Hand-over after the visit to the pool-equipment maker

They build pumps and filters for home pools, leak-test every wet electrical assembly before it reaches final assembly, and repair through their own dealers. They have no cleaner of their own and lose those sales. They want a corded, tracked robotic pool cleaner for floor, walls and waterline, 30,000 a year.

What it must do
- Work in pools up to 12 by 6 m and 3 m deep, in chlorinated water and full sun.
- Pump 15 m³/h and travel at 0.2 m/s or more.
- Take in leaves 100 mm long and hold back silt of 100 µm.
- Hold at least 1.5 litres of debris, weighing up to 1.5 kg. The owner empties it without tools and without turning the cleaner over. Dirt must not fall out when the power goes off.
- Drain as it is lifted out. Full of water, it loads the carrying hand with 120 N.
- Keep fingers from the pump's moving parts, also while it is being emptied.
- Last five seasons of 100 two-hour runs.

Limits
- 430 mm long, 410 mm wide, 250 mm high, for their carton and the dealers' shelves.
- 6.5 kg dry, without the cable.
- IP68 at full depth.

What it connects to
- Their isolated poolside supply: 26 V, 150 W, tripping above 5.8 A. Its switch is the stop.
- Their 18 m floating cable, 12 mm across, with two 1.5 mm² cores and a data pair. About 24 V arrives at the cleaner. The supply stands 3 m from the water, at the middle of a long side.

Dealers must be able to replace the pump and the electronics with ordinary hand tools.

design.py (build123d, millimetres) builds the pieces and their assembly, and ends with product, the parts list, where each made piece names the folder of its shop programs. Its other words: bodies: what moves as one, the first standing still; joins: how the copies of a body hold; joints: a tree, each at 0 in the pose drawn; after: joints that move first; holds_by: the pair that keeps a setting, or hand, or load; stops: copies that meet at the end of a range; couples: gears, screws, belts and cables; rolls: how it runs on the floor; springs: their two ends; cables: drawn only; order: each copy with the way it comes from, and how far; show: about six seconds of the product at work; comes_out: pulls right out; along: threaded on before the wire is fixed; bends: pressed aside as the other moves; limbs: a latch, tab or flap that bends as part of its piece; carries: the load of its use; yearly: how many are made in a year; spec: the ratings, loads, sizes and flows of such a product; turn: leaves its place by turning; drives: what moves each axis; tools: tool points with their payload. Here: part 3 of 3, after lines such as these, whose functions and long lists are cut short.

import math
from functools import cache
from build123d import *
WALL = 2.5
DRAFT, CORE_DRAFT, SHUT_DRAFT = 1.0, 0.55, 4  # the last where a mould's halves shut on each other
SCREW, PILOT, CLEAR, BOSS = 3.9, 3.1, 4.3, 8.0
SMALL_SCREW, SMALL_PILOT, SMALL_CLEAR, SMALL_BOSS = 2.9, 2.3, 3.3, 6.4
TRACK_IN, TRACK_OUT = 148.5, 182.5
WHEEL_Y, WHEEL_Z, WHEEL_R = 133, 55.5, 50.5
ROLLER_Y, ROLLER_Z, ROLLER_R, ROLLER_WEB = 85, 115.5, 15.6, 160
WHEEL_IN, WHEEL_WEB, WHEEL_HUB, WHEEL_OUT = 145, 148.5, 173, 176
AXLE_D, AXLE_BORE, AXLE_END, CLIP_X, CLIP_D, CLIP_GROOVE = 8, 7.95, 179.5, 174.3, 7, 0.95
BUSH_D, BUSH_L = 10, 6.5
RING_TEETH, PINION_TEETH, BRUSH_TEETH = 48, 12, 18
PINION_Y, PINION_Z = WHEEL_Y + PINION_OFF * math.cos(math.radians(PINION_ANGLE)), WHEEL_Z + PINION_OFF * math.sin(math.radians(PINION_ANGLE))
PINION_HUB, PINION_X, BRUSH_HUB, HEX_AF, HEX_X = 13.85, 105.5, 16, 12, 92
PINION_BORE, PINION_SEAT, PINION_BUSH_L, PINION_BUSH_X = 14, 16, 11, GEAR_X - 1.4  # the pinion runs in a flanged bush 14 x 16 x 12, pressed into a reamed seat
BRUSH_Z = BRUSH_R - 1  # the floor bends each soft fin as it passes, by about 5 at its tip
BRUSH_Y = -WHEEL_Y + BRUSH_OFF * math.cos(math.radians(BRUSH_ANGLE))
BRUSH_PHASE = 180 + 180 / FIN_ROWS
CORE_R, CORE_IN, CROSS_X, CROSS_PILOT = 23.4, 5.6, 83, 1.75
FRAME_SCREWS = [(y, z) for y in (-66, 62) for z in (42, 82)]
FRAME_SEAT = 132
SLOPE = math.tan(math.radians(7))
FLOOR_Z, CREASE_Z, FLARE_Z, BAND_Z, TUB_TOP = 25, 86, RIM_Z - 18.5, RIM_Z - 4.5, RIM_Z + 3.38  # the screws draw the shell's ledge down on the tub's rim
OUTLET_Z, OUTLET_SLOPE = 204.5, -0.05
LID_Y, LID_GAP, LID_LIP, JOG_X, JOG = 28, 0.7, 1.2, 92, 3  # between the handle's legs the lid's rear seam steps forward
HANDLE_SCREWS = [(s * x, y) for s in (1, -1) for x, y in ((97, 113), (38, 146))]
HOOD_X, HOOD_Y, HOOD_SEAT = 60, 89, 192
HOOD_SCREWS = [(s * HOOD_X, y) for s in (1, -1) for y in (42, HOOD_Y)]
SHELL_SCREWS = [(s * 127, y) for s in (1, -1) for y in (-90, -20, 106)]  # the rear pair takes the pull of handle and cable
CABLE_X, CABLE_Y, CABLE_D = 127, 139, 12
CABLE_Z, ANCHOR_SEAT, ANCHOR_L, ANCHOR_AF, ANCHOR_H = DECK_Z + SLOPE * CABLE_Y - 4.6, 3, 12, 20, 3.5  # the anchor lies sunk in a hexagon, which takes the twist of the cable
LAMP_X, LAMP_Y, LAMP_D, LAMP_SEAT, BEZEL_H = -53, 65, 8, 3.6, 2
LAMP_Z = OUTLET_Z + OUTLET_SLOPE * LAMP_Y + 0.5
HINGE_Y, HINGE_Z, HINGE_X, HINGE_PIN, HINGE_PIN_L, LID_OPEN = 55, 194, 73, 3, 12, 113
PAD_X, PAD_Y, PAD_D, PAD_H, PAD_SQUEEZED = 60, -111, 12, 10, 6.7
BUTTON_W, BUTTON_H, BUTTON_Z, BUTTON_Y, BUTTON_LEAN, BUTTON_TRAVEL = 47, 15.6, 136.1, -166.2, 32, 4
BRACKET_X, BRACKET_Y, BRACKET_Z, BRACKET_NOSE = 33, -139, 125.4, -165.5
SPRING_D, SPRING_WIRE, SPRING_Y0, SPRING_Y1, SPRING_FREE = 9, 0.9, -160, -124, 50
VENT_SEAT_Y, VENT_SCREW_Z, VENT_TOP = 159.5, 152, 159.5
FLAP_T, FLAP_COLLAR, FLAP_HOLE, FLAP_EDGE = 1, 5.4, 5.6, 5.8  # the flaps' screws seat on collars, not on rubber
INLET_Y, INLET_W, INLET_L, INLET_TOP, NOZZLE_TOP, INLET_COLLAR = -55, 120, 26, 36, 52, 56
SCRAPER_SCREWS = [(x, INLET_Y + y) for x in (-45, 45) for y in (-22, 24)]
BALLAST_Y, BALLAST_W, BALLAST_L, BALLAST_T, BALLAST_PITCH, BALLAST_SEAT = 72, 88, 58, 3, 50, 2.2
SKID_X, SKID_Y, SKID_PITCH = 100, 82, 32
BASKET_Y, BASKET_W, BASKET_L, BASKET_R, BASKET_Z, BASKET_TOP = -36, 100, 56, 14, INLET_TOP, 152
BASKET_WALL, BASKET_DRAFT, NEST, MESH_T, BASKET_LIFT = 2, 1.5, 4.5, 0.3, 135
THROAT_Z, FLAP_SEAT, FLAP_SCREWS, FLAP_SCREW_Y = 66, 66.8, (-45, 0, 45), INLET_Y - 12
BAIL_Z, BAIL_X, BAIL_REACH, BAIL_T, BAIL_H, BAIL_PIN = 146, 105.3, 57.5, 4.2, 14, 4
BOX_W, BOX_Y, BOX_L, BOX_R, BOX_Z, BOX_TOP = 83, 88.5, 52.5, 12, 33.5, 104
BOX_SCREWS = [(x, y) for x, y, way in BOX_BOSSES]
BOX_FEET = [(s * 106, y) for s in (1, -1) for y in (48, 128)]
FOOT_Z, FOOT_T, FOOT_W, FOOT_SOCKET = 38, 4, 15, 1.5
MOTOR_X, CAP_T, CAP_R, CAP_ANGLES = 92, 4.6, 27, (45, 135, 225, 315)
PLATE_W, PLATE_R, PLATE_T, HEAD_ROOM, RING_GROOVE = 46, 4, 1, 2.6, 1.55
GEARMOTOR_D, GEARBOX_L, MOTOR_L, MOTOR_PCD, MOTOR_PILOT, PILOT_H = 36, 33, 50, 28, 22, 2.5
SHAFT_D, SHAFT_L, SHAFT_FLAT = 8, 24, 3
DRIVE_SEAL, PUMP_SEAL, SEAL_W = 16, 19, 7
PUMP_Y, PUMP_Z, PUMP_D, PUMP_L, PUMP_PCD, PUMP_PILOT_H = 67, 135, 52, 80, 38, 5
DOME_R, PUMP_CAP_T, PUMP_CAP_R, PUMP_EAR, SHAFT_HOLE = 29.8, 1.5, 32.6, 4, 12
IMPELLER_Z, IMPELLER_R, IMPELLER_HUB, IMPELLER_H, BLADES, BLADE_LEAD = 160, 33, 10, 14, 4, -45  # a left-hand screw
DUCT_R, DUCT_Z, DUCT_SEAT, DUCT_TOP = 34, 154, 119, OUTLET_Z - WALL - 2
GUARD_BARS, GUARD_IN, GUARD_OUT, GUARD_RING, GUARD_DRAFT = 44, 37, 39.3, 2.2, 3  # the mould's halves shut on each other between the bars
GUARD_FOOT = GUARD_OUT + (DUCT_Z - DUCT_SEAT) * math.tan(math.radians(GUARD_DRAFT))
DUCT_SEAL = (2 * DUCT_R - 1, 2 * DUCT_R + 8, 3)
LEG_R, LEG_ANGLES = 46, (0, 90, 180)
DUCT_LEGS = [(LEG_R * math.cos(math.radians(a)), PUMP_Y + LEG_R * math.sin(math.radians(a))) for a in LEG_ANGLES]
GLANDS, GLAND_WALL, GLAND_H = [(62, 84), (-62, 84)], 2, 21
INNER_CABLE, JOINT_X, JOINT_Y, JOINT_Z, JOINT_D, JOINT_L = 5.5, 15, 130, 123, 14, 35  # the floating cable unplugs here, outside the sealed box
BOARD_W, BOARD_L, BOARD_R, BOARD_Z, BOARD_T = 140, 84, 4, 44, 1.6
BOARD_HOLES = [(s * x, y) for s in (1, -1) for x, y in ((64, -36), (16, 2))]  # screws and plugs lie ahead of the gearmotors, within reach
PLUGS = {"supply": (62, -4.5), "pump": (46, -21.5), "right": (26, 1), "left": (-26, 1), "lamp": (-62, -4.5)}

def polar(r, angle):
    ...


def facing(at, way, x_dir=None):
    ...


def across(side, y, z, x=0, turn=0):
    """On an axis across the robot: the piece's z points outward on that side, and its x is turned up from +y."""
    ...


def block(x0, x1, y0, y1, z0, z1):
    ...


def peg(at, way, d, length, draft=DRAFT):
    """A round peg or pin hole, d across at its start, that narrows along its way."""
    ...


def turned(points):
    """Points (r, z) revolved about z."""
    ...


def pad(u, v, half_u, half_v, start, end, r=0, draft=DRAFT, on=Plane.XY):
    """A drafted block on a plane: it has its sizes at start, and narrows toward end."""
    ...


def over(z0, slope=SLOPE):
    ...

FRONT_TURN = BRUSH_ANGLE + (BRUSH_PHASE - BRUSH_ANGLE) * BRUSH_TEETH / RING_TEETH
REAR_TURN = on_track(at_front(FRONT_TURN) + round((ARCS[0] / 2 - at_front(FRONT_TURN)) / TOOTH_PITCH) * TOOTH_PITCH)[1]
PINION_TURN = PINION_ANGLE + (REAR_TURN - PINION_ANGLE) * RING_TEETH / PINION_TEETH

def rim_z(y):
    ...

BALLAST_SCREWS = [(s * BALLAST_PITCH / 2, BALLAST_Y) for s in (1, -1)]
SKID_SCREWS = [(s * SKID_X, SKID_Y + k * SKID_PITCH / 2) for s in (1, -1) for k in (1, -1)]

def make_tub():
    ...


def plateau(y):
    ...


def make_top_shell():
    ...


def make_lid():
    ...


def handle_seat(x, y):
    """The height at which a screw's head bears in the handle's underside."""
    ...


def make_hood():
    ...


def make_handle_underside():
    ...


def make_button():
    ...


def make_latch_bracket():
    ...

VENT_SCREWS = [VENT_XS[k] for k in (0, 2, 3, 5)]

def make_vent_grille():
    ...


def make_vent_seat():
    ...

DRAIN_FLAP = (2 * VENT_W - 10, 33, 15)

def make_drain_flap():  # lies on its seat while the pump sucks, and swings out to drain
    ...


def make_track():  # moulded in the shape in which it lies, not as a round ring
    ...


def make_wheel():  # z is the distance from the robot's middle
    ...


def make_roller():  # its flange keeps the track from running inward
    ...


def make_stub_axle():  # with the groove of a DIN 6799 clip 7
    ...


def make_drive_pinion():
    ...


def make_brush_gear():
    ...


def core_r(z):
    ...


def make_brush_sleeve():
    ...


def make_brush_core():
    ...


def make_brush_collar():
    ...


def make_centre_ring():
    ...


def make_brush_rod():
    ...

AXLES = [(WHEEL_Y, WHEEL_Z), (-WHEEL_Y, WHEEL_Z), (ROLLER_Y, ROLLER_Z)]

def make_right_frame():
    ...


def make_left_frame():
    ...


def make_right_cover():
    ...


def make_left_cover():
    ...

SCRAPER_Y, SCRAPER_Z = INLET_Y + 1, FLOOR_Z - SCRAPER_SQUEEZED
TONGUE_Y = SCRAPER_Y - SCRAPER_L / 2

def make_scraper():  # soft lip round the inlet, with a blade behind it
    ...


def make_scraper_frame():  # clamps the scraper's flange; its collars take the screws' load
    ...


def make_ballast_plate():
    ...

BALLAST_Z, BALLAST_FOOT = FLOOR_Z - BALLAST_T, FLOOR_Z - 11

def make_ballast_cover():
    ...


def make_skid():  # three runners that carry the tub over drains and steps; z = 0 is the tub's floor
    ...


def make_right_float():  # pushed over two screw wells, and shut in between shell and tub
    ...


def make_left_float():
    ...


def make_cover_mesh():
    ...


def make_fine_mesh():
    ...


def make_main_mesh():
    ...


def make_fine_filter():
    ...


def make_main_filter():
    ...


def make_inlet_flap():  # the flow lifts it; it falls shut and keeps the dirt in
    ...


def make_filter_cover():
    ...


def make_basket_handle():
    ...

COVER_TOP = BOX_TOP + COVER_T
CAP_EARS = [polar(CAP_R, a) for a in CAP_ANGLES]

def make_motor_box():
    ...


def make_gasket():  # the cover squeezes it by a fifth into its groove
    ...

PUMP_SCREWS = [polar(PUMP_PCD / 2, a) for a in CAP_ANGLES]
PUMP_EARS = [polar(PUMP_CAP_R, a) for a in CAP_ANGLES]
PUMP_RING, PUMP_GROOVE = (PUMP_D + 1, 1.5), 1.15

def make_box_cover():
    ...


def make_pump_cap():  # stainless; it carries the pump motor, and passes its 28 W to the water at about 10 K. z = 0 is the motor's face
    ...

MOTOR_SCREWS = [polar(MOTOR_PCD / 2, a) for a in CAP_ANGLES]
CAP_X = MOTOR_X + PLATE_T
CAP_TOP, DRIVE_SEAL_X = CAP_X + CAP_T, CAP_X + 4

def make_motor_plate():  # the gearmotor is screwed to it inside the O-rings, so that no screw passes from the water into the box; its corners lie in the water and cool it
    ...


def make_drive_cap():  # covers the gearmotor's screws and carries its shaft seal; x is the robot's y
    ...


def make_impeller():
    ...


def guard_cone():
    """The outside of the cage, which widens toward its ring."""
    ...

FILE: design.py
def make_duct():
    with BuildPart() as ring:
        with BuildSketch(Plane.XY.offset(DUCT_SEAT)):
            Circle(GUARD_FOOT + GUARD_RING)
            for angle in LEG_ANGLES:
                with Locations(polar(LEG_R / 2, angle)):
                    SlotCenterToCenter(LEG_R, BOSS + 3, rotation=angle)
                with Locations(polar(LEG_R, angle)):
                    Circle(CLEAR / 2, mode=Mode.SUBTRACT)
        extrude(amount=WALL)
        add(guard_cone(), mode=Mode.SUBTRACT)
    with BuildPart() as cage:  # slots under 4 mm, between bars held at both ends, keep fingers from the impeller while the basket is out
        with PolarLocations(GUARD_IN + 2.5, GUARD_BARS):
            add(pad(0, 0, 2.5, 1.1, DUCT_Z, DUCT_SEAT, 0, CORE_DRAFT))
        add(turned([(GUARD_OUT + 1, DUCT_Z), (GUARD_OUT + 1, DUCT_Z + 2.2), (DUCT_R + 3.6, DUCT_Z + 2.2), (DUCT_R + 2.3, DUCT_Z + 4), (DUCT_R + 1.8, 205), (DUCT_R - 0.4, 205), (DUCT_R + 0.1, DUCT_Z + 3), (DUCT_R + 0.9, DUCT_Z + 1), (DUCT_R + 2.5, DUCT_Z)]))
        add(guard_cone(), mode=Mode.INTERSECT)
        add(ring.part)
    with BuildPart() as duct:
        with Locations((0, PUMP_Y)):
            add(cage.part)
        add(over(DUCT_TOP, OUTLET_SLOPE), mode=Mode.SUBTRACT)
    return duct.part


def make_duct_seal():  # self-adhesive sponge under the hood; the duct's rim squeezes it by a third, so that no pumped water runs back
    return make_washer(*DUCT_SEAL)


def make_control_board():
    with BuildPart() as board:
        with BuildSketch():
            RectangleRounded(BOARD_W, BOARD_L, BOARD_R)
            with Locations(*BOARD_HOLES):
                Circle(1.6, mode=Mode.SUBTRACT)
        extrude(amount=BOARD_T)
    return board.part


# Bought parts


def revolved(*points):
    with BuildPart() as part:
        with BuildSketch(Plane.XZ):
            Polygon(*points, align=None)
        revolve(axis=Axis.Z)
    return part.part


def make_gearbox():  # the gearmotor is the usual 36 mm one, ordered with the short can and a long, plain seal land
    with BuildPart() as box:
        Cylinder(GEARMOTOR_D / 2, GEARBOX_L, align=(Align.CENTER, Align.CENTER, Align.MAX))
        chamfer(box.edges().filter_by(GeomType.CIRCLE), 0.4)
        add(peg((0, 0, 0), (0, 0, 1), MOTOR_PILOT, PILOT_H, 0))
        add([peg((x, y, 0), (0, 0, -1), 3, 7, 0) for x, y in MOTOR_SCREWS] + [peg((0, 0, PILOT_H), (0, 0, -1), SHAFT_D + 0.1, PILOT_H + 12, 0)], mode=Mode.SUBTRACT)
    return box.part


def make_drive_motor():
    end = -GEARBOX_L - MOTOR_L
    with BuildPart() as motor:
        add(peg((0, 0, end), (0, 0, 1), GEARMOTOR_D - 0.2, MOTOR_L, 0))
        fillet(motor.edges().group_by(Axis.Z)[0], 1)
        add(peg((0, 0, end), (0, 0, -1), 11, 2, 0))  # rear bearing
        add([block(s * 12 - 0.25, s * 12 + 0.25, -1.6, 1.6, end - 5, end) for s in (1, -1)])  # terminals
    return motor.part


def make_gearmotor_shaft():
    with BuildPart() as shaft:
        add(peg((0, 0, -12), (0, 0, 1), SHAFT_D, SHAFT_L + 12, 0))
        chamfer(shaft.edges().group_by(Axis.Z)[-1], 0.6)
        add(block(SHAFT_FLAT, 5, -5, 5, PINION_X - MOTOR_X - 0.5, SHAFT_L), mode=Mode.SUBTRACT)
    return shaft.part


def make_pump_motor():
    with BuildPart() as motor:
        Cylinder(PUMP_D / 2, PUMP_L, align=(Align.CENTER, Align.CENTER, Align.MAX))
        chamfer(motor.edges().filter_by(GeomType.CIRCLE), 1)
        add(turned([(0, 0), (PUMP_SEAL / 2 - 0.03, 0), (PUMP_SEAL / 2 - 0.03, PUMP_PILOT_H - 0.4), (PUMP_SEAL / 2 - 0.4, PUMP_PILOT_H), (0, PUMP_PILOT_H)]))
        add([block(PUMP_D / 2 - 2, PUMP_D / 2 + 5, s * 5 - 0.4, s * 5 + 0.4, 10 - PUMP_L, 15 - PUMP_L) for s in (1, -1)])  # terminals
        add([peg((x, y, 0), (0, 0, -1), 4, 8, 0) for x, y in PUMP_SCREWS] + [peg((0, 0, PUMP_PILOT_H), (0, 0, -1), SHAFT_D + 0.1, PUMP_PILOT_H + 20, 0)], mode=Mode.SUBTRACT)
    return motor.part


PUMP_STEP, PUMP_END = IMPELLER_Z - PUMP_Z, IMPELLER_Z + IMPELLER_H - PUMP_Z - 0.3


def make_pump_shaft():
    with BuildPart() as shaft:
        add(turned([(0, -20), (SHAFT_D / 2, -20), (SHAFT_D / 2, PUMP_STEP - 0.3), (SHAFT_D / 2 - 0.3, PUMP_STEP), (3, PUMP_STEP), (3, PUMP_END), (1.5, PUMP_END), (1.5, PUMP_END - 10), (0, PUMP_END - 10)]))
        add(block(2.5, 5, -5, 5, PUMP_STEP, PUMP_END), mode=Mode.SUBTRACT)
    return shaft.part


def make_shaft_seal(outer):
    r, h, w = SHAFT_D / 2, (outer - SHAFT_D) / 2, SEAL_W
    section = [(0.93, 0), (1, 0.1), (1, 0.9), (0.93, 1), (0.76, 1), (0.72, 0.28), (0.42, 0.28), (0.48, 0.88), (0.3, 0.95), (0, 0.72), (0.2, 0.3), (0, 0.08), (0.25, 0)]
    return revolved(*[(r + a * h, b * w) for a, b in section])


def make_bush():  # a grade that takes up under 0.3% of water, with 0.12 of play for grit
    return revolved((4.06, -BUSH_L), (4.55, -BUSH_L), (5, 0.8 - BUSH_L), (5, 0), (7.5, 0), (7.5, 1), (4.3, 1), (4.06, 0.7))

def make_pinion_bush():  # the same grade; the pinion's teeth run against its flange
    bore, r = PINION_BORE / 2 + 0.05, PINION_SEAT / 2
    return revolved((bore, -PINION_BUSH_L), (r - 0.45, -PINION_BUSH_L), (r, 0.8 - PINION_BUSH_L), (r, 0), (11, 0), (11, 1), (bore + 0.3, 1), (bore, 0.7))


def make_washer(bore, outside, thick):
    return revolved((bore / 2, 0), (outside / 2, 0), (outside / 2, thick), (bore / 2, thick))


def make_pin(d, length):
    return revolved((0, 0), (0.4 * d, 0), (d / 2, d / 10), (d / 2, length - d / 10), (0.4 * d, length), (0, length))


def make_grooved_pin():  # ISO 8746, 4 x 12; its three ridges, which bite 0.12 into the hole, are left off
    return revolved((0, -12), (1.5, -12), (BAIL_PIN / 2, -10.8), (BAIL_PIN / 2, 0), (3.5, 0), (2.9, 1.2), (1.6, 2.1), (0, 2.4))


def make_lid_pad():  # the shut lid squeezes it by a third; it lifts the lid when the button is pressed
    return revolved((0, 0), (PAD_D / 2, 0), (PAD_D / 2, PAD_H), (0, PAD_H))


def make_screw(d, length, tapping=True):
    head, high = (0.95 * d, 0.83 * d) if tapping else {3: (2.8, 2.4), 4: (4, 3.1)}[d]
    tip = [(0.1 * d, -length), (d / 2, 0.8 * d - length)] if tapping else [(0.38 * d, -length), (d / 2, 0.12 * d - length)]
    with BuildPart() as screw:
        add(turned([(0, -length), *tip, (d / 2, 0), (head, 0), (head, 0.5 * high), (0.65 * head, high), (0, high)]))
        with BuildSketch(Plane.XY.offset(high)):
            Rectangle(d, 0.2 * d)
            Rectangle(0.2 * d, d)
        extrude(amount=-0.6 * high, mode=Mode.SUBTRACT)
    return screw.part


def make_nut(d, across, high):
    with BuildPart() as nut:
        with BuildSketch():
            RegularPolygon(across / 2, 6, major_radius=False)
            Circle(d / 2, mode=Mode.SUBTRACT)
        extrude(amount=high)
    return nut.part


def make_clip():
    with BuildPart() as clip:
        with BuildSketch():
            Circle(7)
            Circle(CLIP_D / 2, mode=Mode.SUBTRACT)
            Polygon((0, -2.9), (7, -3.6), (7, 3.6), (0, 2.9), align=None, mode=Mode.SUBTRACT)
        extrude(amount=0.9)
    return clip.part


def make_gland():  # body and dome nut; z = 0 is the wall, on which its ring lies
    with BuildPart() as gland:
        add(turned([(3.5, -7), (6, -7), (6, 6), (7.2, 6), (7.2, 15), (4.7, GLAND_H), (3.5, GLAND_H)]))
        add([Pos(0, 0, z) * make_nut(11, 15, high) for z, high in ((1, 4), (6, 7.4))])
    return gland.part


def make_cable_anchor():  # moulded on the floating cable
    with BuildPart() as anchor:
        add(turned([(3.4, -ANCHOR_L), (8, -ANCHOR_L), (8, 0), (CABLE_D / 2 + 0.1, 0), (CABLE_D / 2 + 0.1, -6), (3.4, -6)]))
        add(make_nut(CABLE_D + 0.2, ANCHOR_AF, ANCHOR_H))
    return anchor.part


def make_cable_plug():  # moulded on the floating cable's end; it passes through the anchor's nut
    return revolved((0, 0), (JOINT_D / 2, 0), (JOINT_D / 2, JOINT_L - 8), (4, JOINT_L), (0, JOINT_L))


def make_lamp():  # it goes in from below, so that the hood comes off without it once the bezel is undone
    r = LAMP_D / 2
    return revolved((0, -12), (r, -12), (r, -LAMP_SEAT - 2), (5.5, -LAMP_SEAT - 2), (5.5, -LAMP_SEAT), (r, -LAMP_SEAT), (r, BEZEL_H), (0, BEZEL_H + 0.3))


def make_lamp_bezel():
    return revolved((LAMP_D / 2, 0), (5.5, 0), (5.5, BEZEL_H - 0.6), (4.9, BEZEL_H), (LAMP_D / 2, BEZEL_H))


def make_spring():
    return make_washer(SPRING_D - 2 * SPRING_WIRE, SPRING_D, SPRING_Y1 - SPRING_Y0)


SIDES, UP, DOWN = (1, -1), (0, 0, 1), (0, 0, -1)
WHEELS = [(s, y, turn) for s in SIDES for y, turn in ((WHEEL_Y, REAR_TURN), (-WHEEL_Y, FRONT_TURN))]
VENT_FLAP_Z = VENT_SCREW_Z + FLAP_EDGE - DRAIN_FLAP[1] / 2
CROSS = Vector(0, *polar(1, BRUSH_PHASE))

if __name__ == "__main__":
    here = Location()
    screw, small_screw, box_screw = make_screw(SCREW, 13), make_screw(SMALL_SCREW, 9.5), make_screw(SMALL_SCREW, 13)
    flap_screw, motor_screw, pump_screw = make_screw(SMALL_SCREW, 6.5), make_screw(3, 6, False), make_screw(4, 8, False)
    track, wheel, roller, axle, bush, clip = make_track(), make_wheel(), make_roller(), make_stub_axle(), make_bush(), make_clip()
    pinion, pinion_bush, brush_gear, sleeve, core, collar = make_drive_pinion(), make_pinion_bush(), make_brush_gear(), make_brush_sleeve(), make_brush_core(), make_brush_collar()
    cap, gearbox, motor, shaft, seal = make_drive_cap(), make_gearbox(), make_drive_motor(), make_gearmotor_shaft(), make_shaft_seal(DRIVE_SEAL)
    skid, gland, gland_ring, gland_nut = make_skid(), make_gland(), make_washer(12.2, 15, 1), make_nut(12, 18, 5)
    o_ring, plate, seal_m4, washer = Torus(GEARMOTOR_D / 2 + 1, 1), make_motor_plate(), make_washer(4.5, 7, 1), make_washer(3.2, 9, 0.8)
    hinge_pin, handle_pin, lid_pad = make_pin(HINGE_PIN, HINGE_PIN_L), make_grooved_pin(), make_lid_pad()
    assembly = Compound(children=[
        here * make_tub(),  # Tub-1
        here * make_top_shell(),  # Top shell-1
        here * make_hood(),  # Hood-1
        here * make_handle_underside(),  # Handle underside-1
        here * make_lid(),  # Lid-1
        *[across(s, HINGE_Y, HINGE_Z, HINGE_X - HINGE_PIN_L / 2) * hinge_pin for s in SIDES],  # Hinge pin
        *[facing((s * PAD_X, PAD_Y, plateau(PAD_Y)), (0, -SLOPE, 1)) * lid_pad for s in SIDES],  # Lid pad
        here * make_button(),  # Button-1
        here * make_latch_bracket(),  # Latch bracket-1
        facing((0, SPRING_Y0, BUTTON_Z), (0, 1, 0)) * make_spring(),  # Button spring-1
        here * make_right_float(),  # Right float-1
        here * make_left_float(),  # Left float-1
        Location((LAMP_X, LAMP_Y, LAMP_Z)) * make_lamp(),  # Lamp-1
        Location((LAMP_X, LAMP_Y, LAMP_Z)) * make_lamp_bezel(),  # Lamp bezel-1
        Location((CABLE_X, CABLE_Y, CABLE_Z), 30) * make_cable_anchor(),  # Cable anchor-1
        facing((CABLE_X, CABLE_Y, CABLE_Z - ANCHOR_SEAT), DOWN) * make_nut(16, 24, 8),  # Anchor nut-1
        across(-1, JOINT_Y, JOINT_Z, -JOINT_X) * make_cable_plug(),  # Cable plug-1
        across(1, JOINT_Y, JOINT_Z, JOINT_X) * make_cable_plug(),  # Cable socket-1
        here * make_vent_grille(),  # Vent grille-1
        here * make_vent_seat(),  # Vent seat-1
        facing((0, VENT_SEAT_Y, VENT_FLAP_Z), (0, 1, 0), (-1, 0, 0)) * make_drain_flap(),  # Drain flap-1
        here * make_scraper(),  # Scraper-1
        here * make_scraper_frame(),  # Scraper frame-1
        Location((0, BALLAST_Y, BALLAST_Z)) * make_ballast_plate(),  # Ballast plate-1
        here * make_ballast_cover(),  # Ballast cover-1
        *[Location((s * SKID_X, SKID_Y, FLOOR_Z), 90) * skid for s in SIDES],  # Skid
        here * make_right_frame(),  # Right frame-1
        here * make_left_frame(),  # Left frame-1
        here * make_right_cover(),  # Right cover-1
        here * make_left_cover(),  # Left cover-1
        *[facing((x, 0, 0), (1, 0, 0), (0, 1, 0)) * track for x in (TRACK_IN, -TRACK_OUT)],  # Track
        *[across(s, y, z) * axle for s in SIDES for y, z in AXLES],  # Stub axle
        *[across(s, y, z, CLIP_X) * clip for s in SIDES for y, z in AXLES],  # Axle clip
        *[across(s, y, WHEEL_Z, 0, turn) * wheel for s, y, turn in WHEELS],  # Wheel
        *[facing((s * x, y, WHEEL_Z), (s * way, 0, 0)) * bush for s, y, turn in WHEELS for x, way in ((WHEEL_WEB, -1), (WHEEL_HUB, 1))],  # Wheel bush
        *[across(s, ROLLER_Y, ROLLER_Z) * roller for s in SIDES],  # Roller
        *[across(s, PINION_Y, PINION_Z, 0, PINION_TURN) * pinion for s in SIDES],  # Drive pinion
        *[across(s, PINION_Y, PINION_Z, PINION_BUSH_X) * pinion_bush for s in SIDES],  # Pinion bush
        *[across(s, BRUSH_Y, BRUSH_Z, 0, BRUSH_PHASE) * brush_gear for s in SIDES],  # Brush gear
        *[across(s, BRUSH_Y, BRUSH_Z, 0, BRUSH_PHASE) * sleeve for s in SIDES],  # Brush sleeve
        *[across(s, BRUSH_Y, BRUSH_Z, 0, BRUSH_PHASE) * core for s in SIDES],  # Brush core
        *[across(s, BRUSH_Y, BRUSH_Z, 0, BRUSH_PHASE) * collar for s in SIDES],  # Brush collar
        across(1, BRUSH_Y, BRUSH_Z) * make_centre_ring(),  # Centre ring-1
        across(1, BRUSH_Y, BRUSH_Z) * make_brush_rod(),  # Brush rod-1
        *[facing(Vector(s * CROSS_X, BRUSH_Y, BRUSH_Z) + CROSS * (core_r(CROSS_X) + 0.02), CROSS) * make_screw(2.2, 6.5) for s in SIDES],  # Brush screw
        here * make_fine_filter(),  # Fine filter-1
        here * make_fine_mesh(),  # Fine mesh-1
        here * make_main_filter(),  # Main filter-1
        here * make_main_mesh(),  # Main mesh-1
        Location((0, INLET_Y, THROAT_Z)) * make_inlet_flap(),  # Inlet flap-1
        *[Location((x, FLAP_SCREW_Y, FLAP_SEAT)) * washer for x in FLAP_SCREWS],  # Flap washer
        *[Location((x, FLAP_SCREW_Y, FLAP_SEAT + 0.8)) * flap_screw for x in FLAP_SCREWS],  # Flap screw
        here * make_filter_cover(),  # Filter cover-1
        here * make_cover_mesh(),  # Cover mesh-1
        here * make_basket_handle(),  # Basket handle-1
        *[across(s, BASKET_Y, BAIL_Z, BAIL_X + BAIL_T + 0.3) * handle_pin for s in SIDES],  # Handle pin
        here * make_motor_box(),  # Motor box-1
        here * make_gasket(),  # Box gasket-1
        here * make_box_cover(),  # Box cover-1
        Location((0, BOX_Y, BOARD_Z)) * make_control_board(),  # Control board-1
        *[across(s, PINION_Y, PINION_Z) * cap for s in SIDES],  # Drive cap
        *[across(s, PINION_Y, PINION_Z, MOTOR_X) * plate for s in SIDES],  # Motor plate
        *[across(s, PINION_Y, PINION_Z, x) * o_ring for s in SIDES for x in (MOTOR_X - RING_GROOVE / 2, CAP_X + RING_GROOVE / 2)],  # Cap O-ring
        *[across(s, PINION_Y, PINION_Z, DRIVE_SEAL_X) * seal for s in SIDES],  # Drive seal
        *[across(s, PINION_Y, PINION_Z, MOTOR_X) * gearbox for s in SIDES],  # Gearbox
        *[across(s, PINION_Y, PINION_Z, MOTOR_X) * motor for s in SIDES],  # Drive motor
        *[across(s, PINION_Y, PINION_Z, MOTOR_X, PINION_TURN) * shaft for s in SIDES],  # Gearmotor shaft
        *[across(s, PINION_Y + y, PINION_Z + z, CAP_X) * motor_screw for s in SIDES for y, z in MOTOR_SCREWS],  # Gearmotor screw
        Location((0, PUMP_Y, PUMP_Z)) * make_pump_motor(),  # Pump motor-1
        Location((0, PUMP_Y, PUMP_Z)) * make_pump_shaft(),  # Pump shaft-1
        Location((0, PUMP_Y, PUMP_Z)) * make_pump_cap(),  # Pump cap-1
        Location((0, PUMP_Y, PUMP_Z - PUMP_GROOVE / 2)) * Torus(sum(PUMP_RING) / 2, PUMP_RING[1] / 2),  # Pump O-ring-1
        *[Location((x, PUMP_Y + y, PUMP_Z + PUMP_CAP_T)) * small_screw for x, y in PUMP_EARS],  # Pump cap screw
        Location((0, PUMP_Y, PUMP_Z + PUMP_PILOT_H)) * make_shaft_seal(PUMP_SEAL),  # Pump seal-1
        *[Location((x, PUMP_Y + y, PUMP_Z + PUMP_CAP_T)) * seal_m4 for x, y in PUMP_SCREWS],  # Sealing washer M4
        *[Location((x, PUMP_Y + y, PUMP_Z + PUMP_CAP_T + 1)) * pump_screw for x, y in PUMP_SCREWS],  # Pump screw
        Location((0, PUMP_Y, 0)) * make_impeller(),  # Impeller-1
        Location((0, PUMP_Y, IMPELLER_Z + IMPELLER_H)) * washer,  # Impeller washer-1
        Location((0, PUMP_Y, IMPELLER_Z + IMPELLER_H + 0.8)) * make_screw(3, 10, False),  # Impeller screw-1
        here * make_duct(),  # Duct-1
        facing((0, PUMP_Y, OUTLET_Z - WALL + OUTLET_SLOPE * PUMP_Y), (0, OUTLET_SLOPE, -1)) * make_duct_seal(),  # Duct seal-1
        *[Location((x, y, COVER_TOP)) * gland for x, y in GLANDS],  # Gland
        *[Location((x, y, COVER_TOP)) * gland_ring for x, y in GLANDS],  # Gland ring
        *[facing((x, y, COVER_TOP - GLAND_WALL), DOWN) * gland_nut for x, y in GLANDS],  # Gland nut
        *[Location((x, BOX_Y + y, BOARD_Z + BOARD_T)) * small_screw for x, y in BOARD_HOLES],  # Board screw
        *[across(s, PINION_Y + y, PINION_Z + z, CAP_TOP) * box_screw for s in SIDES for y, z in CAP_EARS],  # Cap screw
        *[Location((x, y, COVER_TOP)) * box_screw for x, y in BOX_SCREWS],  # Box screw
        *[Location((x, y, DUCT_SEAT + WALL)) * screw for x, y in DUCT_LEGS],  # Duct screw
        *[Location((x, y, FOOT_Z + FOOT_T)) * screw for x, y in BOX_FEET],  # Foot screw
        *[facing((x, y, SCRAPER_Z - WALL), DOWN) * screw for x, y in SCRAPER_SCREWS],  # Scraper screw
        *[facing((x, y, FLOOR_Z - WALL), DOWN) * screw for x, y in SKID_SCREWS],  # Skid screw
        *[facing((x, y, BALLAST_Z - BALLAST_SEAT), DOWN) * screw for x, y in BALLAST_SCREWS],  # Ballast screw
        *[facing((x, VENT_SEAT_Y - 2, VENT_SCREW_Z), (0, -1, 0)) * small_screw for x in VENT_SCREWS],  # Vent screw
        *[facing((s * BRACKET_X, BRACKET_Y, BRACKET_Z), DOWN) * small_screw for s in SIDES],  # Latch screw
        *[Location((x, y, rim_z(y) + WALL)) * screw for x, y in SHELL_SCREWS],  # Shell screw
        *[across(s, y, z, FRAME_SEAT + WALL) * screw for s in SIDES for y, z in FRAME_SCREWS],  # Frame screw
        *[facing((x, y, handle_seat(x, y)), DOWN) * small_screw for x, y in HANDLE_SCREWS],  # Handle screw
        *[Location((x, y, HOOD_SEAT + WALL)) * screw for x, y in HOOD_SCREWS],  # Hood screw
    ])


def made(folder, material, finish, **more):
    return {"folder": folder, "material": material, "finish": finish, **more}


def steel(name):
    return {"bought": name, "material": "stainless steel 316", "finish": "stainless steel"}


def copies(name, *numbers):
    """Names of copies: one number counts them all, two give the first and the last."""
    first, last = numbers if len(numbers) == 2 else (1, *numbers)
    return [f"{name}-{k}" for k in range(first, last + 1)]


def put(names, way=UP, travel=40, **more):
    return {"put": [names] if isinstance(names, str) else names, "from": list(way), "travel": travel, **more}


def group(name, first, *steps):
    return {"group": name, "steps": [{"put": [first] if isinstance(first, str) else first}, *steps]}


def tapped(d, pitch, spots, top, depth):
    return [{"male": False, "d": d, "pitch": pitch, "from": [x, y, top], "to": [x, y, top - depth]} for x, y in spots]


def hinge(name, y, z, x):
    return {"name": name, "type": "hinge", "on": "chassis", "moves": name, "at": [x, y, z], "axis": [1, 0, 0]}


NAVY, GREY, PALE, WHITE, BLACK = "#182a5c plastic", "#7f8794 plastic", "#9aa1ad plastic", "#e6e6e0 plastic", "#25272b plastic"
POM = "acetal (POM)"
GEARMOTOR = "two-stage planetary gear motor 36 mm, 27:1, 50 mm can, 24 V, 1 A, 200 rpm, 0.7 N m, stainless shaft 8 x 24"
GLAND = "nylon cable gland M12 x 1.5 with sealing ring and locknut, for 3.5 to 7 mm, IP68"
CONNECTOR = "moulded in-line plug and socket, keyed, 4 poles, 10 A, IP68, 14 x 70"
LAMP = "potted blue LED indicator M8 x 0.5 with screw bezel and lead, 24 V, 20 mA, IP68"
PUMP_MOTOR = "brushed DC motor 52 x 80, 24 V, 3.8 A, 90 W, 3000 rpm, 0.2 N m, thermal cut-out 110 C, stainless shaft 8 with a 6 mm end"
HANDS = [(1, 1, "right"), (2, -1, "left")]


def drive_steps(k, s, hand):
    out, back = (s, 0, 0), (-s, 0, 0)
    return [
        group(f"{hand} drive", f"Motor plate-{k}", put([f"Gearbox-{k}", f"Drive motor-{k}", f"Gearmotor shaft-{k}"], back), put(copies("Gearmotor screw", 4 * k - 3, 4 * k), out), put(f"Cap O-ring-{2 * k - 1}", back, 100)),
        group(f"{hand} cap", f"Drive cap-{k}", put(f"Drive seal-{k}", out), put(f"Cap O-ring-{2 * k}", back)),
        put(f"@{hand} drive", out, 110), put(f"@{hand} cap", out), put(copies("Cap screw", 4 * k - 3, 4 * k), out),
    ]


def frame_steps(k, s, hand):
    out = (s, 0, 0)
    return [
        group(f"{hand} frame", f"{hand.title()} frame-1", put(copies("Stub axle", 3 * k - 2, 3 * k), (-s, 0, 0), 100), put(f"Pinion bush-{k}", out)),
        put(f"@{hand} frame", out, 60), put(copies("Frame screw", 4 * k - 3, 4 * k), out), put([f"Drive pinion-{k}", f"Brush gear-{k}"], out, 100),
    ]


def track_steps(k, s, hand):
    out, steps = (s, 0, 0), []
    for n in (2 * k - 1, 2 * k):
        steps += [group(f"wheel {n}", f"Wheel-{n}", put(f"Wheel bush-{2 * n - 1}", (-s, 0, 0)), put(f"Wheel bush-{2 * n}", out)), put(f"@wheel {n}", out, 50)]
    return steps + [put(f"Roller-{k}", out, 50), {"put": copies("Axle clip", 3 * k - 2, 3 * k), "path": [[0, -12, 0], [s * 20, 0, 0]]}, put(f"Track-{k}", out, 50), put(f"{hand.title()} cover-1", out)]


def brush_group(k, s, hand):
    return group(f"{hand} brush", f"Brush core-{k}", put(f"Brush sleeve-{k}", (-s, 0, 0), 110), put(f"Brush collar-{k}", (s, 0, 0)), put(f"Brush screw-{k}", CROSS))


def lead(d, finish, *points):
    return {"d": d, "finish": finish, "through": [["chassis", list(at), list(way)] for at, way in points]}


def plug(name, shift=0):
    return (PLUGS[name][0], BOX_Y + PLUGS[name][1] + shift, BOARD_Z + BOARD_T), UP


def slack(s, name):
    """From a gland's foot through one full loop down to its plug: 110 mm more than the straight way."""
    x, y = GLANDS[s < 0]
    return ((x, y, COVER_TOP - 7), DOWN), ((x, y, 78), DOWN), ((x + s * 2, y - 19, 59), (s * 0.1, -1, 0)), ((x + s * 6, y - 38, 78), (s * 0.1, 0, 1)), ((x + s * 10, y - 19, 97), (s * 0.05, 1, 0)), ((x + s * 8, y, 76), (-s * 0.3, 0, -1)), (plug(name)[0], DOWN)


TERMINAL_X, PUMP_TAG_Z = MOTOR_X - GEARBOX_L - MOTOR_L - 3, PUMP_Z - PUMP_L + 12.5
POLES = [(-1, "red rubber"), (1, "black rubber")]

product = {
    "name": "Tracked robotic pool cleaner",
    "yearly": 30000,
    "pieces": {
        "Tub": made("tub", "ASA", NAVY),
        "Top shell": made("top_shell", "ASA", NAVY),
        "Hood": made("hood", "ASA", NAVY),
        "Handle underside": made("handle_underside", "ASA", NAVY),
        "Lid": made("lid", "ASA", NAVY),
        "Button": made("button", "ASA", "#e08cc8 plastic"),
        "Latch bracket": made("latch_bracket", POM, WHITE),
        "Button spring": made("button_spring", "stainless steel 304", "stainless steel"),
        "Right float": made("right_float", "foam", "white foam"),
        "Left float": made("left_float", "foam", "white foam"),
        "Vent grille": made("vent_grille", "ASA", NAVY),
        "Vent seat": made("vent_seat", "ASA", NAVY),
        "Drain flap": made("drain_flap", "rubber EPDM", "#1c2744 rubber"),
        "Scraper": made("scraper", "TPE", GREY),
        "Scraper frame": made("scraper_frame", "ASA", NAVY),
        "Ballast plate": made("ballast_plate", "stainless steel 316", "stainless steel"),
        "Ballast cover": made("ballast_cover", "ASA", "#10162a plastic"),
        "Skid": made("skid", POM, PALE),
        "Right frame": made("right_frame", "ASA", NAVY),
        "Left frame": made("left_frame", "ASA", NAVY),
        "Right cover": made("right_cover", "ASA", NAVY),
        "Left cover": made("left_cover", "ASA", NAVY),
        "Track": made("track", "TPU", GREY),
        "Stub axle": made("stub_axle", "stainless steel 316", "stainless steel"),
        "Wheel": made("wheel", POM, PALE),
        "Roller": made("roller", POM, PALE),
        "Drive pinion": made("drive_pinion", POM, WHITE),
        "Brush gear": made("brush_gear", POM, WHITE),
        "Brush sleeve": made("brush_sleeve", "TPE", GREY),
        "Brush core": made("brush_core", "ABS", GREY),
        "Brush collar": made("brush_collar", POM, PALE),
        "Centre ring": made("centre_ring", POM, PALE),
        "Brush rod": made("brush_rod", "stainless steel 316", "stainless steel"),
        "Fine filter": made("fine_filter", "PP", WHITE),
        "Main filter": made("main_filter", "PP", WHITE),
        "Inlet flap": made("inlet_flap", "rubber EPDM", "black rubber"),
        "Filter cover": made("filter_cover", "PP", WHITE),
        "Basket handle": made("basket_handle", "PP-GF30", GREY),
        "Motor box": made("motor_box", "PP-GF30", BLACK),
        "Box cover": made("box_cover", "PP-GF30", BLACK),
        "Box gasket": made("box_gasket", "rubber EPDM", "black rubber"),
        "Drive cap": made("drive_cap", "PP-GF30", BLACK),
        "Motor plate": made("motor_plate", "stainless steel 316", "stainless steel"),
        "Pump cap": made("pump_cap", "stainless steel 316", "stainless steel"),
        "Duct seal": made("duct_seal", "foam", "black foam"),
        "Impeller": made("impeller", "PP-GF30", BLACK),
        "Duct": made("duct", "ASA", BLACK),
        "Control board": made("control_board", "FR4", "green"),
        "Fine mesh": {"bought": "polyester filter mesh 80 um, welded sleeve", "material": "polyester fabric", "finish": "white fabric", "grams": 5},
        "Main mesh": {"bought": "polyester filter mesh 180 um, welded sleeve", "material": "polyester fabric", "finish": "white fabric", "grams": 5},
        "Cover mesh": {"bought": "polyester filter mesh 80 um, cut panel", "material": "polyester fabric", "finish": "white fabric", "grams": 0.5},
        "Gearbox": {"bought": GEARMOTOR, "material": "steel and zinc", "finish": "steel", "grams": 152, "threads": tapped(3, 0.5, MOTOR_SCREWS, 0, 7)},
        "Drive motor": {"bought": GEARMOTOR, "material": "zinc steel", "finish": "grey zinc steel", "grams": 190},
        "Gearmotor shaft": {"bought": GEARMOTOR, "material": "stainless steel 316", "finish": "stainless steel", "grams": 14},
        "Pump motor": {"bought": PUMP_MOTOR, "material": "zinc steel", "finish": "grey zinc steel", "grams": 640, "threads": tapped(4, 0.7, PUMP_SCREWS, 0, 8)},
        "Pump shaft": {"bought": PUMP_MOTOR, "material": "stainless steel 316", "finish": "stainless steel", "grams": 20, "threads": tapped(3, 0.5, [(0, 0)], PUMP_END, 10)},
        "Drive seal": {"bought": "rotary shaft seal 8 x 16 x 7, twin lip, NBR, stainless spring", "material": "rubber NBR", "finish": "black rubber", "grams": 2.5},
        "Pump seal": {"bought": "rotary shaft seal 8 x 19 x 7, twin lip, NBR, stainless spring", "material": "rubber NBR", "finish": "black rubber", "grams": 3.5},
        "Cap O-ring": {"bought": "ORING 36x2", "material": "rubber EPDM"},
        "Pump O-ring": {"bought": "ORING 53x1.5", "material": "rubber EPDM"},
        "Sealing washer M4": {"bought": "bonded sealing washer M4, 4.5 x 7 x 1", "material": "stainless steel 316", "finish": "stainless steel", "grams": 0.2},
        "Wheel bush": {"bought": "flanged plain bush 8 x 10 x 7.5, flange 15, plastic, for use under water", "material": "filled PET with solid lubricant", "finish": "dark grey plastic", "grams": 0.45},
        "Pinion bush": {"bought": "flanged plain bush 14 x 16 x 12, flange 22, plastic, for use under water", "material": "filled PET with solid lubricant", "finish": "dark grey plastic", "grams": 1.1},
        "Gland": {"bought": GLAND, "material": "pa6", "finish": "black plastic", "grams": 3.7, "threads": [{"male": True, "d": 12, "pitch": 1.5, "from": [0, 0, 1], "to": [0, 0, -7]}]},
        "Gland ring": {"bought": GLAND, "material": "rubber NBR", "finish": "black rubber", "grams": 0.2},
        "Gland nut": {"bought": GLAND, "material": "pa6", "finish": "black plastic", "grams": 1, "threads": tapped(12, 1.5, [(0, 0)], 5, 5)},
        "Lid pad": {"bought": "self-adhesive pad of closed-cell EPDM sponge, 12 x 10", "material": "foam", "finish": "black foam", "grams": 0.15},
        "Cable anchor": {"bought": "hard moulded strain relief M16 x 1.5 with a 20 mm hexagon, of the 18 m floating cable", "material": "PP-GF30", "finish": GREY, "grams": 4, "threads": [{"male": True, "d": 16, "pitch": 1.5, "from": [0, 0, 0], "to": [0, 0, -ANCHOR_L]}]},
        "Anchor nut": steel("ISO4035 M16x1.5"),
        **{f"Cable {end}": {"bought": CONNECTOR, "material": "TPU", "finish": BLACK, "grams": 8} for end in ("plug", "socket")},
        "Lamp": {"bought": LAMP, "material": "PC", "finish": "#27408f plastic", "grams": 3, "threads": [{"male": True, "d": LAMP_D, "pitch": 0.5, "from": [0, 0, BEZEL_H], "to": [0, 0, -LAMP_SEAT]}]},
        "Lamp bezel": {"bought": LAMP, "material": "PC", "finish": "#27408f plastic", "grams": 0.1, "threads": tapped(LAMP_D, 0.5, [(0, 0)], BEZEL_H, BEZEL_H)},
        "Axle clip": steel("DIN6799 7"),
        "Hinge pin": steel("ISO2338 3x12"),
        "Handle pin": {**steel("grooved pin 4 x 12, round head, stainless steel, ISO 8746"), "grams": 1.6},
        **{f"{name} washer": {**steel("large washer ISO 7093 M3, 3.2 x 9 x 0.8"), "grams": 0.35} for name in ("Impeller", "Flap")},
        # The machine screws and the anchor's nut are bought with a locking patch, which their names can't say
        "Pump screw": steel("ISO7045 M4x8"),
        "Gearmotor screw": steel("ISO7045 M3x6"),
        "Impeller screw": steel("ISO7045 M3x10"),
        "Brush screw": steel("TAPPING 2.2x6.5"),
        "Flap screw": steel("TAPPING 2.9x6.5"),
        **{f"{name} screw": steel("TAPPING 2.9x9.5") for name in ("Board", "Vent", "Latch", "Handle", "Pump cap")},
        **{f"{name} screw": steel("TAPPING 2.9x13") for name in ("Box", "Cap")},
        **{f"{name} screw": steel("TAPPING 3.9x13") for name in ("Duct", "Foot", "Shell", "Frame", "Hood", "Scraper", "Skid", "Ballast")},
    },
    "bodies": {
        "chassis": ["Tub-1"],
        **{name: members for k, s, hand in HANDS for name, members in (
            (f"{hand} track", [f"Wheel-{2 * k - 1}", *copies("Wheel bush", 4 * k - 3, 4 * k - 2)]),
            (f"{hand} front wheel", [f"Wheel-{2 * k}", *copies("Wheel bush", 4 * k - 1, 4 * k)]),
            (f"{hand} roller", [f"Roller-{k}"]),
            (f"{hand} pinion", [f"Drive pinion-{k}", f"Gearmotor shaft-{k}"]),
            (f"{hand} brush", [f"Brush {part}-{k}" for part in ("gear", "collar", "core", "sleeve", "screw")] + ["Brush rod-1"] * (s > 0)),  # the rod is free to turn in both halves
        )},
        "centre ring": ["Centre ring-1"],
        "impeller": ["Impeller-1", "Pump shaft-1", "Impeller washer-1", "Impeller screw-1"],
        "lid": ["Lid-1"],
        "button": ["Button-1"],
        "basket": ["Fine filter-1", "Fine mesh-1", "Main filter-1", "Main mesh-1", "Inlet flap-1", "Filter cover-1", "Cover mesh-1", *copies("Handle pin", 2), *copies("Flap washer", 3), *copies("Flap screw", 3)],
        "basket handle": ["Basket handle-1"],
    },
    "joins": [
        *[[f"Stub axle-{n}", "Right frame-1" if n < 4 else "Left frame-1", "press"] for n in range(1, 7)],
        *[[f"Wheel bush-{n}", f"Wheel-{(n + 1) // 2}", "press"] for n in range(1, 9)],
        *[join for k, s, hand in HANDS for join in (
            [f"{hand.title()} cover-1", f"{hand.title()} frame-1", "snap"], [f"Pinion bush-{k}", f"{hand.title()} frame-1", "press"], [f"Drive seal-{k}", f"Drive cap-{k}", "press"], [f"Brush sleeve-{k}", f"Brush core-{k}", "press"],
            [f"Hinge pin-{k}", "Top shell-1", "press"], [f"Handle pin-{k}", "Fine filter-1", "press"], [f"{hand.title()} float-1", "Top shell-1", "press"], [f"Lid pad-{k}", "Top shell-1", "glue"],
        )],
        ["Pump seal-1", "Pump cap-1", "press"], ["Cable plug-1", "Box cover-1", "snap"], ["Cable socket-1", "Box cover-1", "snap"], ["Duct seal-1", "Hood-1", "glue"],
        ["Fine filter-1", "Fine mesh-1", "weld"], ["Main filter-1", "Main mesh-1", "weld"], ["Filter cover-1", "Cover mesh-1", "weld"], ["Main filter-1", "Fine filter-1", "rests"], ["Filter cover-1", "Fine filter-1", "snap"],
    ],
    "joints": [
        *[joint for k, s, hand in HANDS for joint in (
            hinge(f"{hand} track", WHEEL_Y, WHEEL_Z, s * 160), hinge(f"{hand} front wheel", -WHEEL_Y, WHEEL_Z, s * 160), hinge(f"{hand} roller", ROLLER_Y, ROLLER_Z, s * 160),
            hinge(f"{hand} pinion", PINION_Y, PINION_Z, s * FRAME_SEAT), hinge(f"{hand} brush", BRUSH_Y, BRUSH_Z, s * FRAME_SEAT),
        )],
        {**hinge("centre ring", BRUSH_Y, BRUSH_Z, 0), "on": "right brush"},
        {"name": "impeller", "type": "hinge", "on": "chassis", "moves": "impeller", "at": [0, PUMP_Y, PUMP_Z], "axis": [0, 0, 1]},
        {"name": "button", "type": "slide", "on": "chassis", "moves": "button", "at": [0, -150, BUTTON_Z], "axis": [0, 1, 0], "range": [0, BUTTON_TRAVEL]},
        # The hand only swings the lid: shut, the button's hook holds it against its pads; open, it leans past centre on its tails
        {"name": "lid", "type": "hinge", "on": "chassis", "moves": "lid", "at": [HINGE_X, HINGE_Y, HINGE_Z], "axis": [-1, 0, 0], "range": [0, LID_OPEN], "after": {"button": BUTTON_TRAVEL}, "holds_by": "hand"},
        {"name": "basket", "type": "slide", "on": "chassis", "moves": "basket", "at": [0, BASKET_Y, 90], "axis": [0, 0, 1], "range": [0, BASKET_LIFT], "after": {"button": BUTTON_TRAVEL, "lid": LID_OPEN}, "comes_out": True, "holds_by": "hand"},
        # The hand holds the basket's handle only while it carries; let go, the handle lies on a ledge
        {"name": "basket handle", "type": "hinge", "on": "basket", "moves": "basket handle", "at": [BAIL_X, BASKET_Y, BAIL_Z], "axis": [-1, 0, 0], "range": [0, 180], "after": {"button": BUTTON_TRAVEL, "lid": LID_OPEN}, "holds_by": "hand"},
    ],
    "stops": [
        {"joint": "button", "at": 0, "between": ["Button-1", "Latch bracket-1"]}, {"joint": "button", "at": BUTTON_TRAVEL, "between": ["Button-1", "Latch bracket-1"]},
        {"joint": "lid", "at": 0, "between": ["Lid-1", "Top shell-1"]}, {"joint": "lid", "at": LID_OPEN, "between": ["Lid-1", "Top shell-1"]},
        {"joint": "basket", "at": 0, "between": ["Fine filter-1", "Tub-1"]},
        *[{"joint": "basket handle", "at": at, "between": ["Basket handle-1", "Fine filter-1"]} for at in (0, 180)],
    ],
    "couples": [couple for k, s, hand in HANDS for couple in (
        {"follows": f"{hand} pinion", "drive": f"{hand} track", "ratio": RING_TEETH / PINION_TEETH, "between": [f"Drive pinion-{k}", f"Wheel-{2 * k - 1}"]},
        {"follows": f"{hand} front wheel", "drive": f"{hand} track", "between": [f"Wheel-{2 * k}", f"Wheel-{2 * k - 1}"], "belt": f"Track-{k}"},
        {"follows": f"{hand} roller", "drive": f"{hand} track", "between": [f"Roller-{k}", f"Wheel-{2 * k - 1}"], "belt": f"Track-{k}"},
        {"follows": f"{hand} brush", "drive": f"{hand} front wheel", "ratio": RING_TEETH / BRUSH_TEETH, "between": [f"Brush gear-{k}", f"Wheel-{2 * k}"]},
    )],
    "drives": [
        *[{"joint": f"{hand} track", "by": [f"Gearbox-{k}", f"Gearmotor shaft-{k}"], "rated": 2.6, "peak": 3.6, "speed": 300} for k, s, hand in HANDS],  # after the 4:1 ring gear; the peak is the current limit's
        {"joint": "impeller", "by": ["Pump motor-1", "Pump shaft-1"], "rated": 0.2, "peak": 0.23, "speed": 18000},  # the peak is the current limit's
    ],
    "tools": [{"on": "Main filter-1", "at": [0, BASKET_Y, 90], "payload_kg": 1.5}],

    "rolls": {"along": [0, -1, 0], "wheels": [[f"{hand} track", f"Wheel-{2 * k - 1}"] for k, s, hand in HANDS]},
    "limbs": [
        {"name": "inlet flap", "of": "Inlet flap-1", "box": [[-70, -7, -1], [70, 20, 2]], "at": [0, INLET_Y - 7, THROAT_Z + 0.5], "axis": [1, 0, 0], "range": [0, 60]},
        {"name": "drain flap", "of": "Drain flap-1", "box": [[-60, -20, -1], [60, 0, 2]], "at": [0, VENT_SEAT_Y + 0.5, VENT_FLAP_Z], "axis": [1, 0, 0], "range": [0, 10]},
        {"name": "quick drain", "of": "Scraper-1", "box": [[-70, TONGUE_Y - 20, FLOOR_Z - 2], [70, TONGUE_Y - 1, FLOOR_Z + 1]], "at": [0, TONGUE_Y - 1, FLOOR_Z - FLAP_T / 2], "axis": [1, 0, 0], "range": [0, 35]},
    ],
    "bends": [*([f"Lid pad-{k}", "Lid-1"] for k in (1, 2)), ["Scraper-1", "Fine filter-1"]],
    "springs": [{"copy": "Button spring-1", "from": ["button", [0, SPRING_Y0, BUTTON_Z]], "to": ["chassis", [0, SPRING_Y1, BUTTON_Z]]}],
    # Supply: 26 V, 150 W from the isolated poolside unit, whose switch stops everything and which trips over 5.8 A; 18 m of floating cable (2 x 1.5 mm2 and a data pair, of which a short end is drawn) bring about 24 V through the plug and socket to J1.
    # Pump: 3 A at 15 m3/h and 3.8 A at its rating, switched by Q1 through the gate driver U10, read by the shunt amplifier U9, limited to 4.4 A in each pulse by the comparator U8 and guarded by the cut-out in its winding; two 0.75 mm2 wires from J2.
    # Behind the 3 A fuse F1: track motors, 1 A and limited to 1.4 A, from the H-bridges U4 and U5, two wires each from J3 and J4; lamp, 20 mA, behind the 50 mA resettable fuse F2, switched by Q2, two-core lead from J5.
    # Work takes 5.05 A (131 W). The controller reads a shunt of each motor: it stops a jammed track, and eases the pump so that the sum stays under 5.7 A.
    # 5 V rail from U1, for U10; 3.3 V rail from U2, 30 mA: controller U3, gyroscope U6, line transceiver U7 behind the TVS array D2, comparator U8, amplifier U9 and the leak probe, all on the board.
    "cables": [
        lead(CABLE_D, "#8b93a1 rubber", ((CABLE_X, CABLE_Y, CABLE_Z - 4), UP), ((CABLE_X, CABLE_Y, 185), UP), ((CABLE_X - 1, 166, 199), (-0.1, 1, 0)), ((121, 202, 168), (-0.1, 0.1, -1)), ((120, 190, 96), (0, 0, -1)), ((118, 225, 43), (-0.1, 1, -0.4)), ((115, 272, 35), (0, 1, -0.1))),
        # The loops let the shell, the hood and the box cover be lifted far enough to reach each plug
        lead(INNER_CABLE, "#8b93a1 rubber", ((CABLE_X, CABLE_Y, CABLE_Z - 4), DOWN), ((CABLE_X, CABLE_Y, CABLE_Z - ANCHOR_L + 1), DOWN), ((108, CABLE_Y, 141), (-1, 0, 0)), ((45, CABLE_Y, 156), (-1, -0.03, 0.15)),
             ((JOINT_X - JOINT_L, JOINT_Y + 4, JOINT_Z + 36), (-1, -0.1, 0)), ((JOINT_X - JOINT_L - 18, JOINT_Y + 1, JOINT_Z + 18), DOWN), ((JOINT_X - JOINT_L, JOINT_Y, JOINT_Z), (1, 0, 0))),
        lead(INNER_CABLE, "black rubber", ((JOINT_X + JOINT_L, JOINT_Y, JOINT_Z), (1, 0, 0)), ((86, 120, 131), (0.55, -0.55, 0.6)), ((77, 98, 149), (-0.7, -0.7, 0)), ((*GLANDS[0], COVER_TOP + GLAND_H), DOWN), *slack(1, "supply")),
        lead(3.5, "black rubber", ((LAMP_X, LAMP_Y, LAMP_Z - 12), DOWN), ((LAMP_X, LAMP_Y, 178), DOWN), ((-52, 82, 161), (0.1, 1, -0.1)), ((-47, 128, 151), (0, 1, -0.1)), ((-61, 142, 147), (-1, 0, -0.1)), ((-74, 128, 144), (0.1, -1, 0)),
             ((-65, 99, 144), (0.25, -1, 0)), ((*GLANDS[1], COVER_TOP + GLAND_H + 2), DOWN), *slack(-1, "lamp")),
        *[lead(2, colour, plug("pump", 2 * k), ((46, PUMP_Y + 2 * k, 84), UP), ((48 + 2 * k, 56, 96), (0, -1, 0)), ((48 + 2 * k, 44, 80), DOWN), ((41 + 2 * k, 55 + 2 * k, PUMP_TAG_Z - 2 * k), (-0.3, 1, 0)), ((PUMP_D / 2 + 4, PUMP_Y + 5 * k, PUMP_TAG_Z), (-1, 0.5, 0))) for k, colour in POLES],
        *[lead(1.5, colour, plug(hand, 1.25 * k), ((s * (12 - 5 * k), 98 + 6 * k, 59 - 2 * k), (-s, 1.9 + 1.1 * k, 0)), ((s * TERMINAL_X, PINION_Y + 12 * k, PINION_Z - 1), UP)) for n, s, hand in HANDS for k, colour in POLES],
    ],
    "order": [
        {"put": ["Tub-1"]},
        put("Ballast plate-1", DOWN), put(["Ballast cover-1", "Scraper-1", *copies("Skid", 2)], DOWN), put("Scraper frame-1", DOWN),
        put(copies("Scraper screw", 4) + copies("Skid screw", 4) + copies("Ballast screw", 2), DOWN),
        put("Vent grille-1", (0, 1, 0)),
        {"put": ["Drain flap-1"], "path": [[0, -20, 0], [0, 0, 60]]}, {"put": ["Vent seat-1"], "path": [[0, -20, 0], [0, 0, 60]]}, put(copies("Vent screw", 4), (0, -1, 0), 20),
        group(
            "motor unit", "Motor box-1", put("Control board-1", UP, 80), put(copies("Board screw", 4), UP, 80), *drive_steps(*HANDS[0]), *drive_steps(*HANDS[1]), put("Box gasket-1"),
            group(
                "box cover", "Box cover-1", put(["Pump O-ring-1", *copies("Gland ring", 2)]), put(copies("Gland", 2)), put(copies("Gland nut", 2), DOWN),
                group("pump cap", "Pump cap-1", put("Pump seal-1", DOWN)), put("@pump cap"), put(copies("Pump cap screw", 4)),
                put(["Pump motor-1", "Pump shaft-1"], DOWN, 80), put(copies("Sealing washer M4", 4)), put(copies("Pump screw", 4)),
            ),
            put("@box cover", UP, 70), put(copies("Box screw", len(BOX_SCREWS))), put("Impeller-1"), put("Impeller washer-1"), put("Impeller screw-1"), put("Duct-1", UP, 70), put(copies("Duct screw", 3), UP, 60),
        ),
        put("@motor unit", UP, 150), put(copies("Foot screw", 4), UP, 150),
        # The socket's and the lamp's leads are already in their glands; the plug is led through the deck, mated and snapped into its jaws while the shell is held 90 above the tub, which its lead spans
        put(["Cable plug-1", "Cable socket-1"], UP, 60),
        group("shell", "Top shell-1", {"put": ["Button-1"], "path": [[0, 24, 0], [0, 0, -50]]}, put("Button spring-1", (0, 1, 0), 35), put("Latch bracket-1", DOWN), put(copies("Latch screw", 2), DOWN), put(["Right float-1", "Left float-1"], DOWN, 70), put(["Cable anchor-1", *copies("Lid pad", 2)]), put("Anchor nut-1", DOWN)),
        put("@shell", UP, 90), put(copies("Shell screw", 6), UP, 60),
        *frame_steps(*HANDS[0]),
        brush_group(*HANDS[0]), put("@right brush", (-1, 0, 0), 40),
        group("rod", "Brush rod-1", put("Centre ring-1", (1, 0, 0))), put("@rod", (-1, 0, 0), 40),
        brush_group(*HANDS[1]), put("@left brush", (-1, 0, 0), 40),
        *frame_steps(*HANDS[1]), *track_steps(*HANDS[0]), *track_steps(*HANDS[1]),
        group(
            "basket", "Fine filter-1", put("Fine mesh-1", UP, 120), put("Basket handle-1"), put("Handle pin-1", (1, 0, 0)), put("Handle pin-2", (-1, 0, 0)),
            group("main filter", "Main filter-1", put("Main mesh-1", UP, 120), put("Inlet flap-1", UP, 100), put(copies("Flap washer", 3), UP, 100), put(copies("Flap screw", 3), UP, 100)), put("@main filter", UP, 130),
            group("filter cover", "Filter cover-1", put("Cover mesh-1", DOWN)), put("@filter cover"),
        ),
        put("@basket", UP, 160),
        put("Lid-1", UP, 60, aside={"Button-1": [0, BUTTON_TRAVEL, 0]}), put("Hinge pin-1", (1, 0, 0), 20), put("Hinge pin-2", (-1, 0, 0), 20),
        group("hood", "Hood-1", put("Handle underside-1", DOWN), put(copies("Handle screw", 4), DOWN), put(["Lamp-1", "Duct seal-1"], DOWN), put("Lamp bezel-1")),
        # The hood's sill is tucked under the lid, and its handle then swung down
        {"put": ["@hood"], "turn": {"at": [0, LID_Y - 2, 200], "axis": [1, 0, 0], "angle": 3}, "path": [[0, 5, 0.7], [0, 0, 50]]}, put(copies("Hood screw", 4)),
    ],
    "show": [
        {"move": {"roll": 400, "impeller": 1440, "inlet flap": 45}, "seconds": 2, "steady": True},
        {"move": {"roll": 200, "impeller": 2160, "inlet flap": 0}, "seconds": 1, "steady": True},
        {"move": {"button": BUTTON_TRAVEL, "drain flap": 10, "quick drain": 35}, "seconds": 0.4},
        {"move": {"lid": LID_OPEN}, "seconds": 1},
        {"move": {"basket handle": 90, "button": 0, "drain flap": 0, "quick drain": 0}, "seconds": 0.6},
        {"move": {"basket": BASKET_LIFT}, "seconds": 1.2},
    ],
    "carries": [{"on": ["Main filter-1"], "newtons": 15}],  # a basket full of wet leaves and sand
    "spec": {
        "size": [365, 395, None], "grams": 5750, "volts": 24, "watts": 150, "ip": 68,
        "loads": [{"on": "Hood-1", "newtons": 120, "way": [0, *polar(1, 50)], "at": [0, 147, 222]}],  # lifted out full of water, it hangs nose down from its handle
        "flows": [{"of": "water", "bar": 0.05, "in": [0, INLET_Y, FLOOR_Z], "out": [16, PUMP_Y, 190], "open": {"inlet flap": 45}}],
    },
}
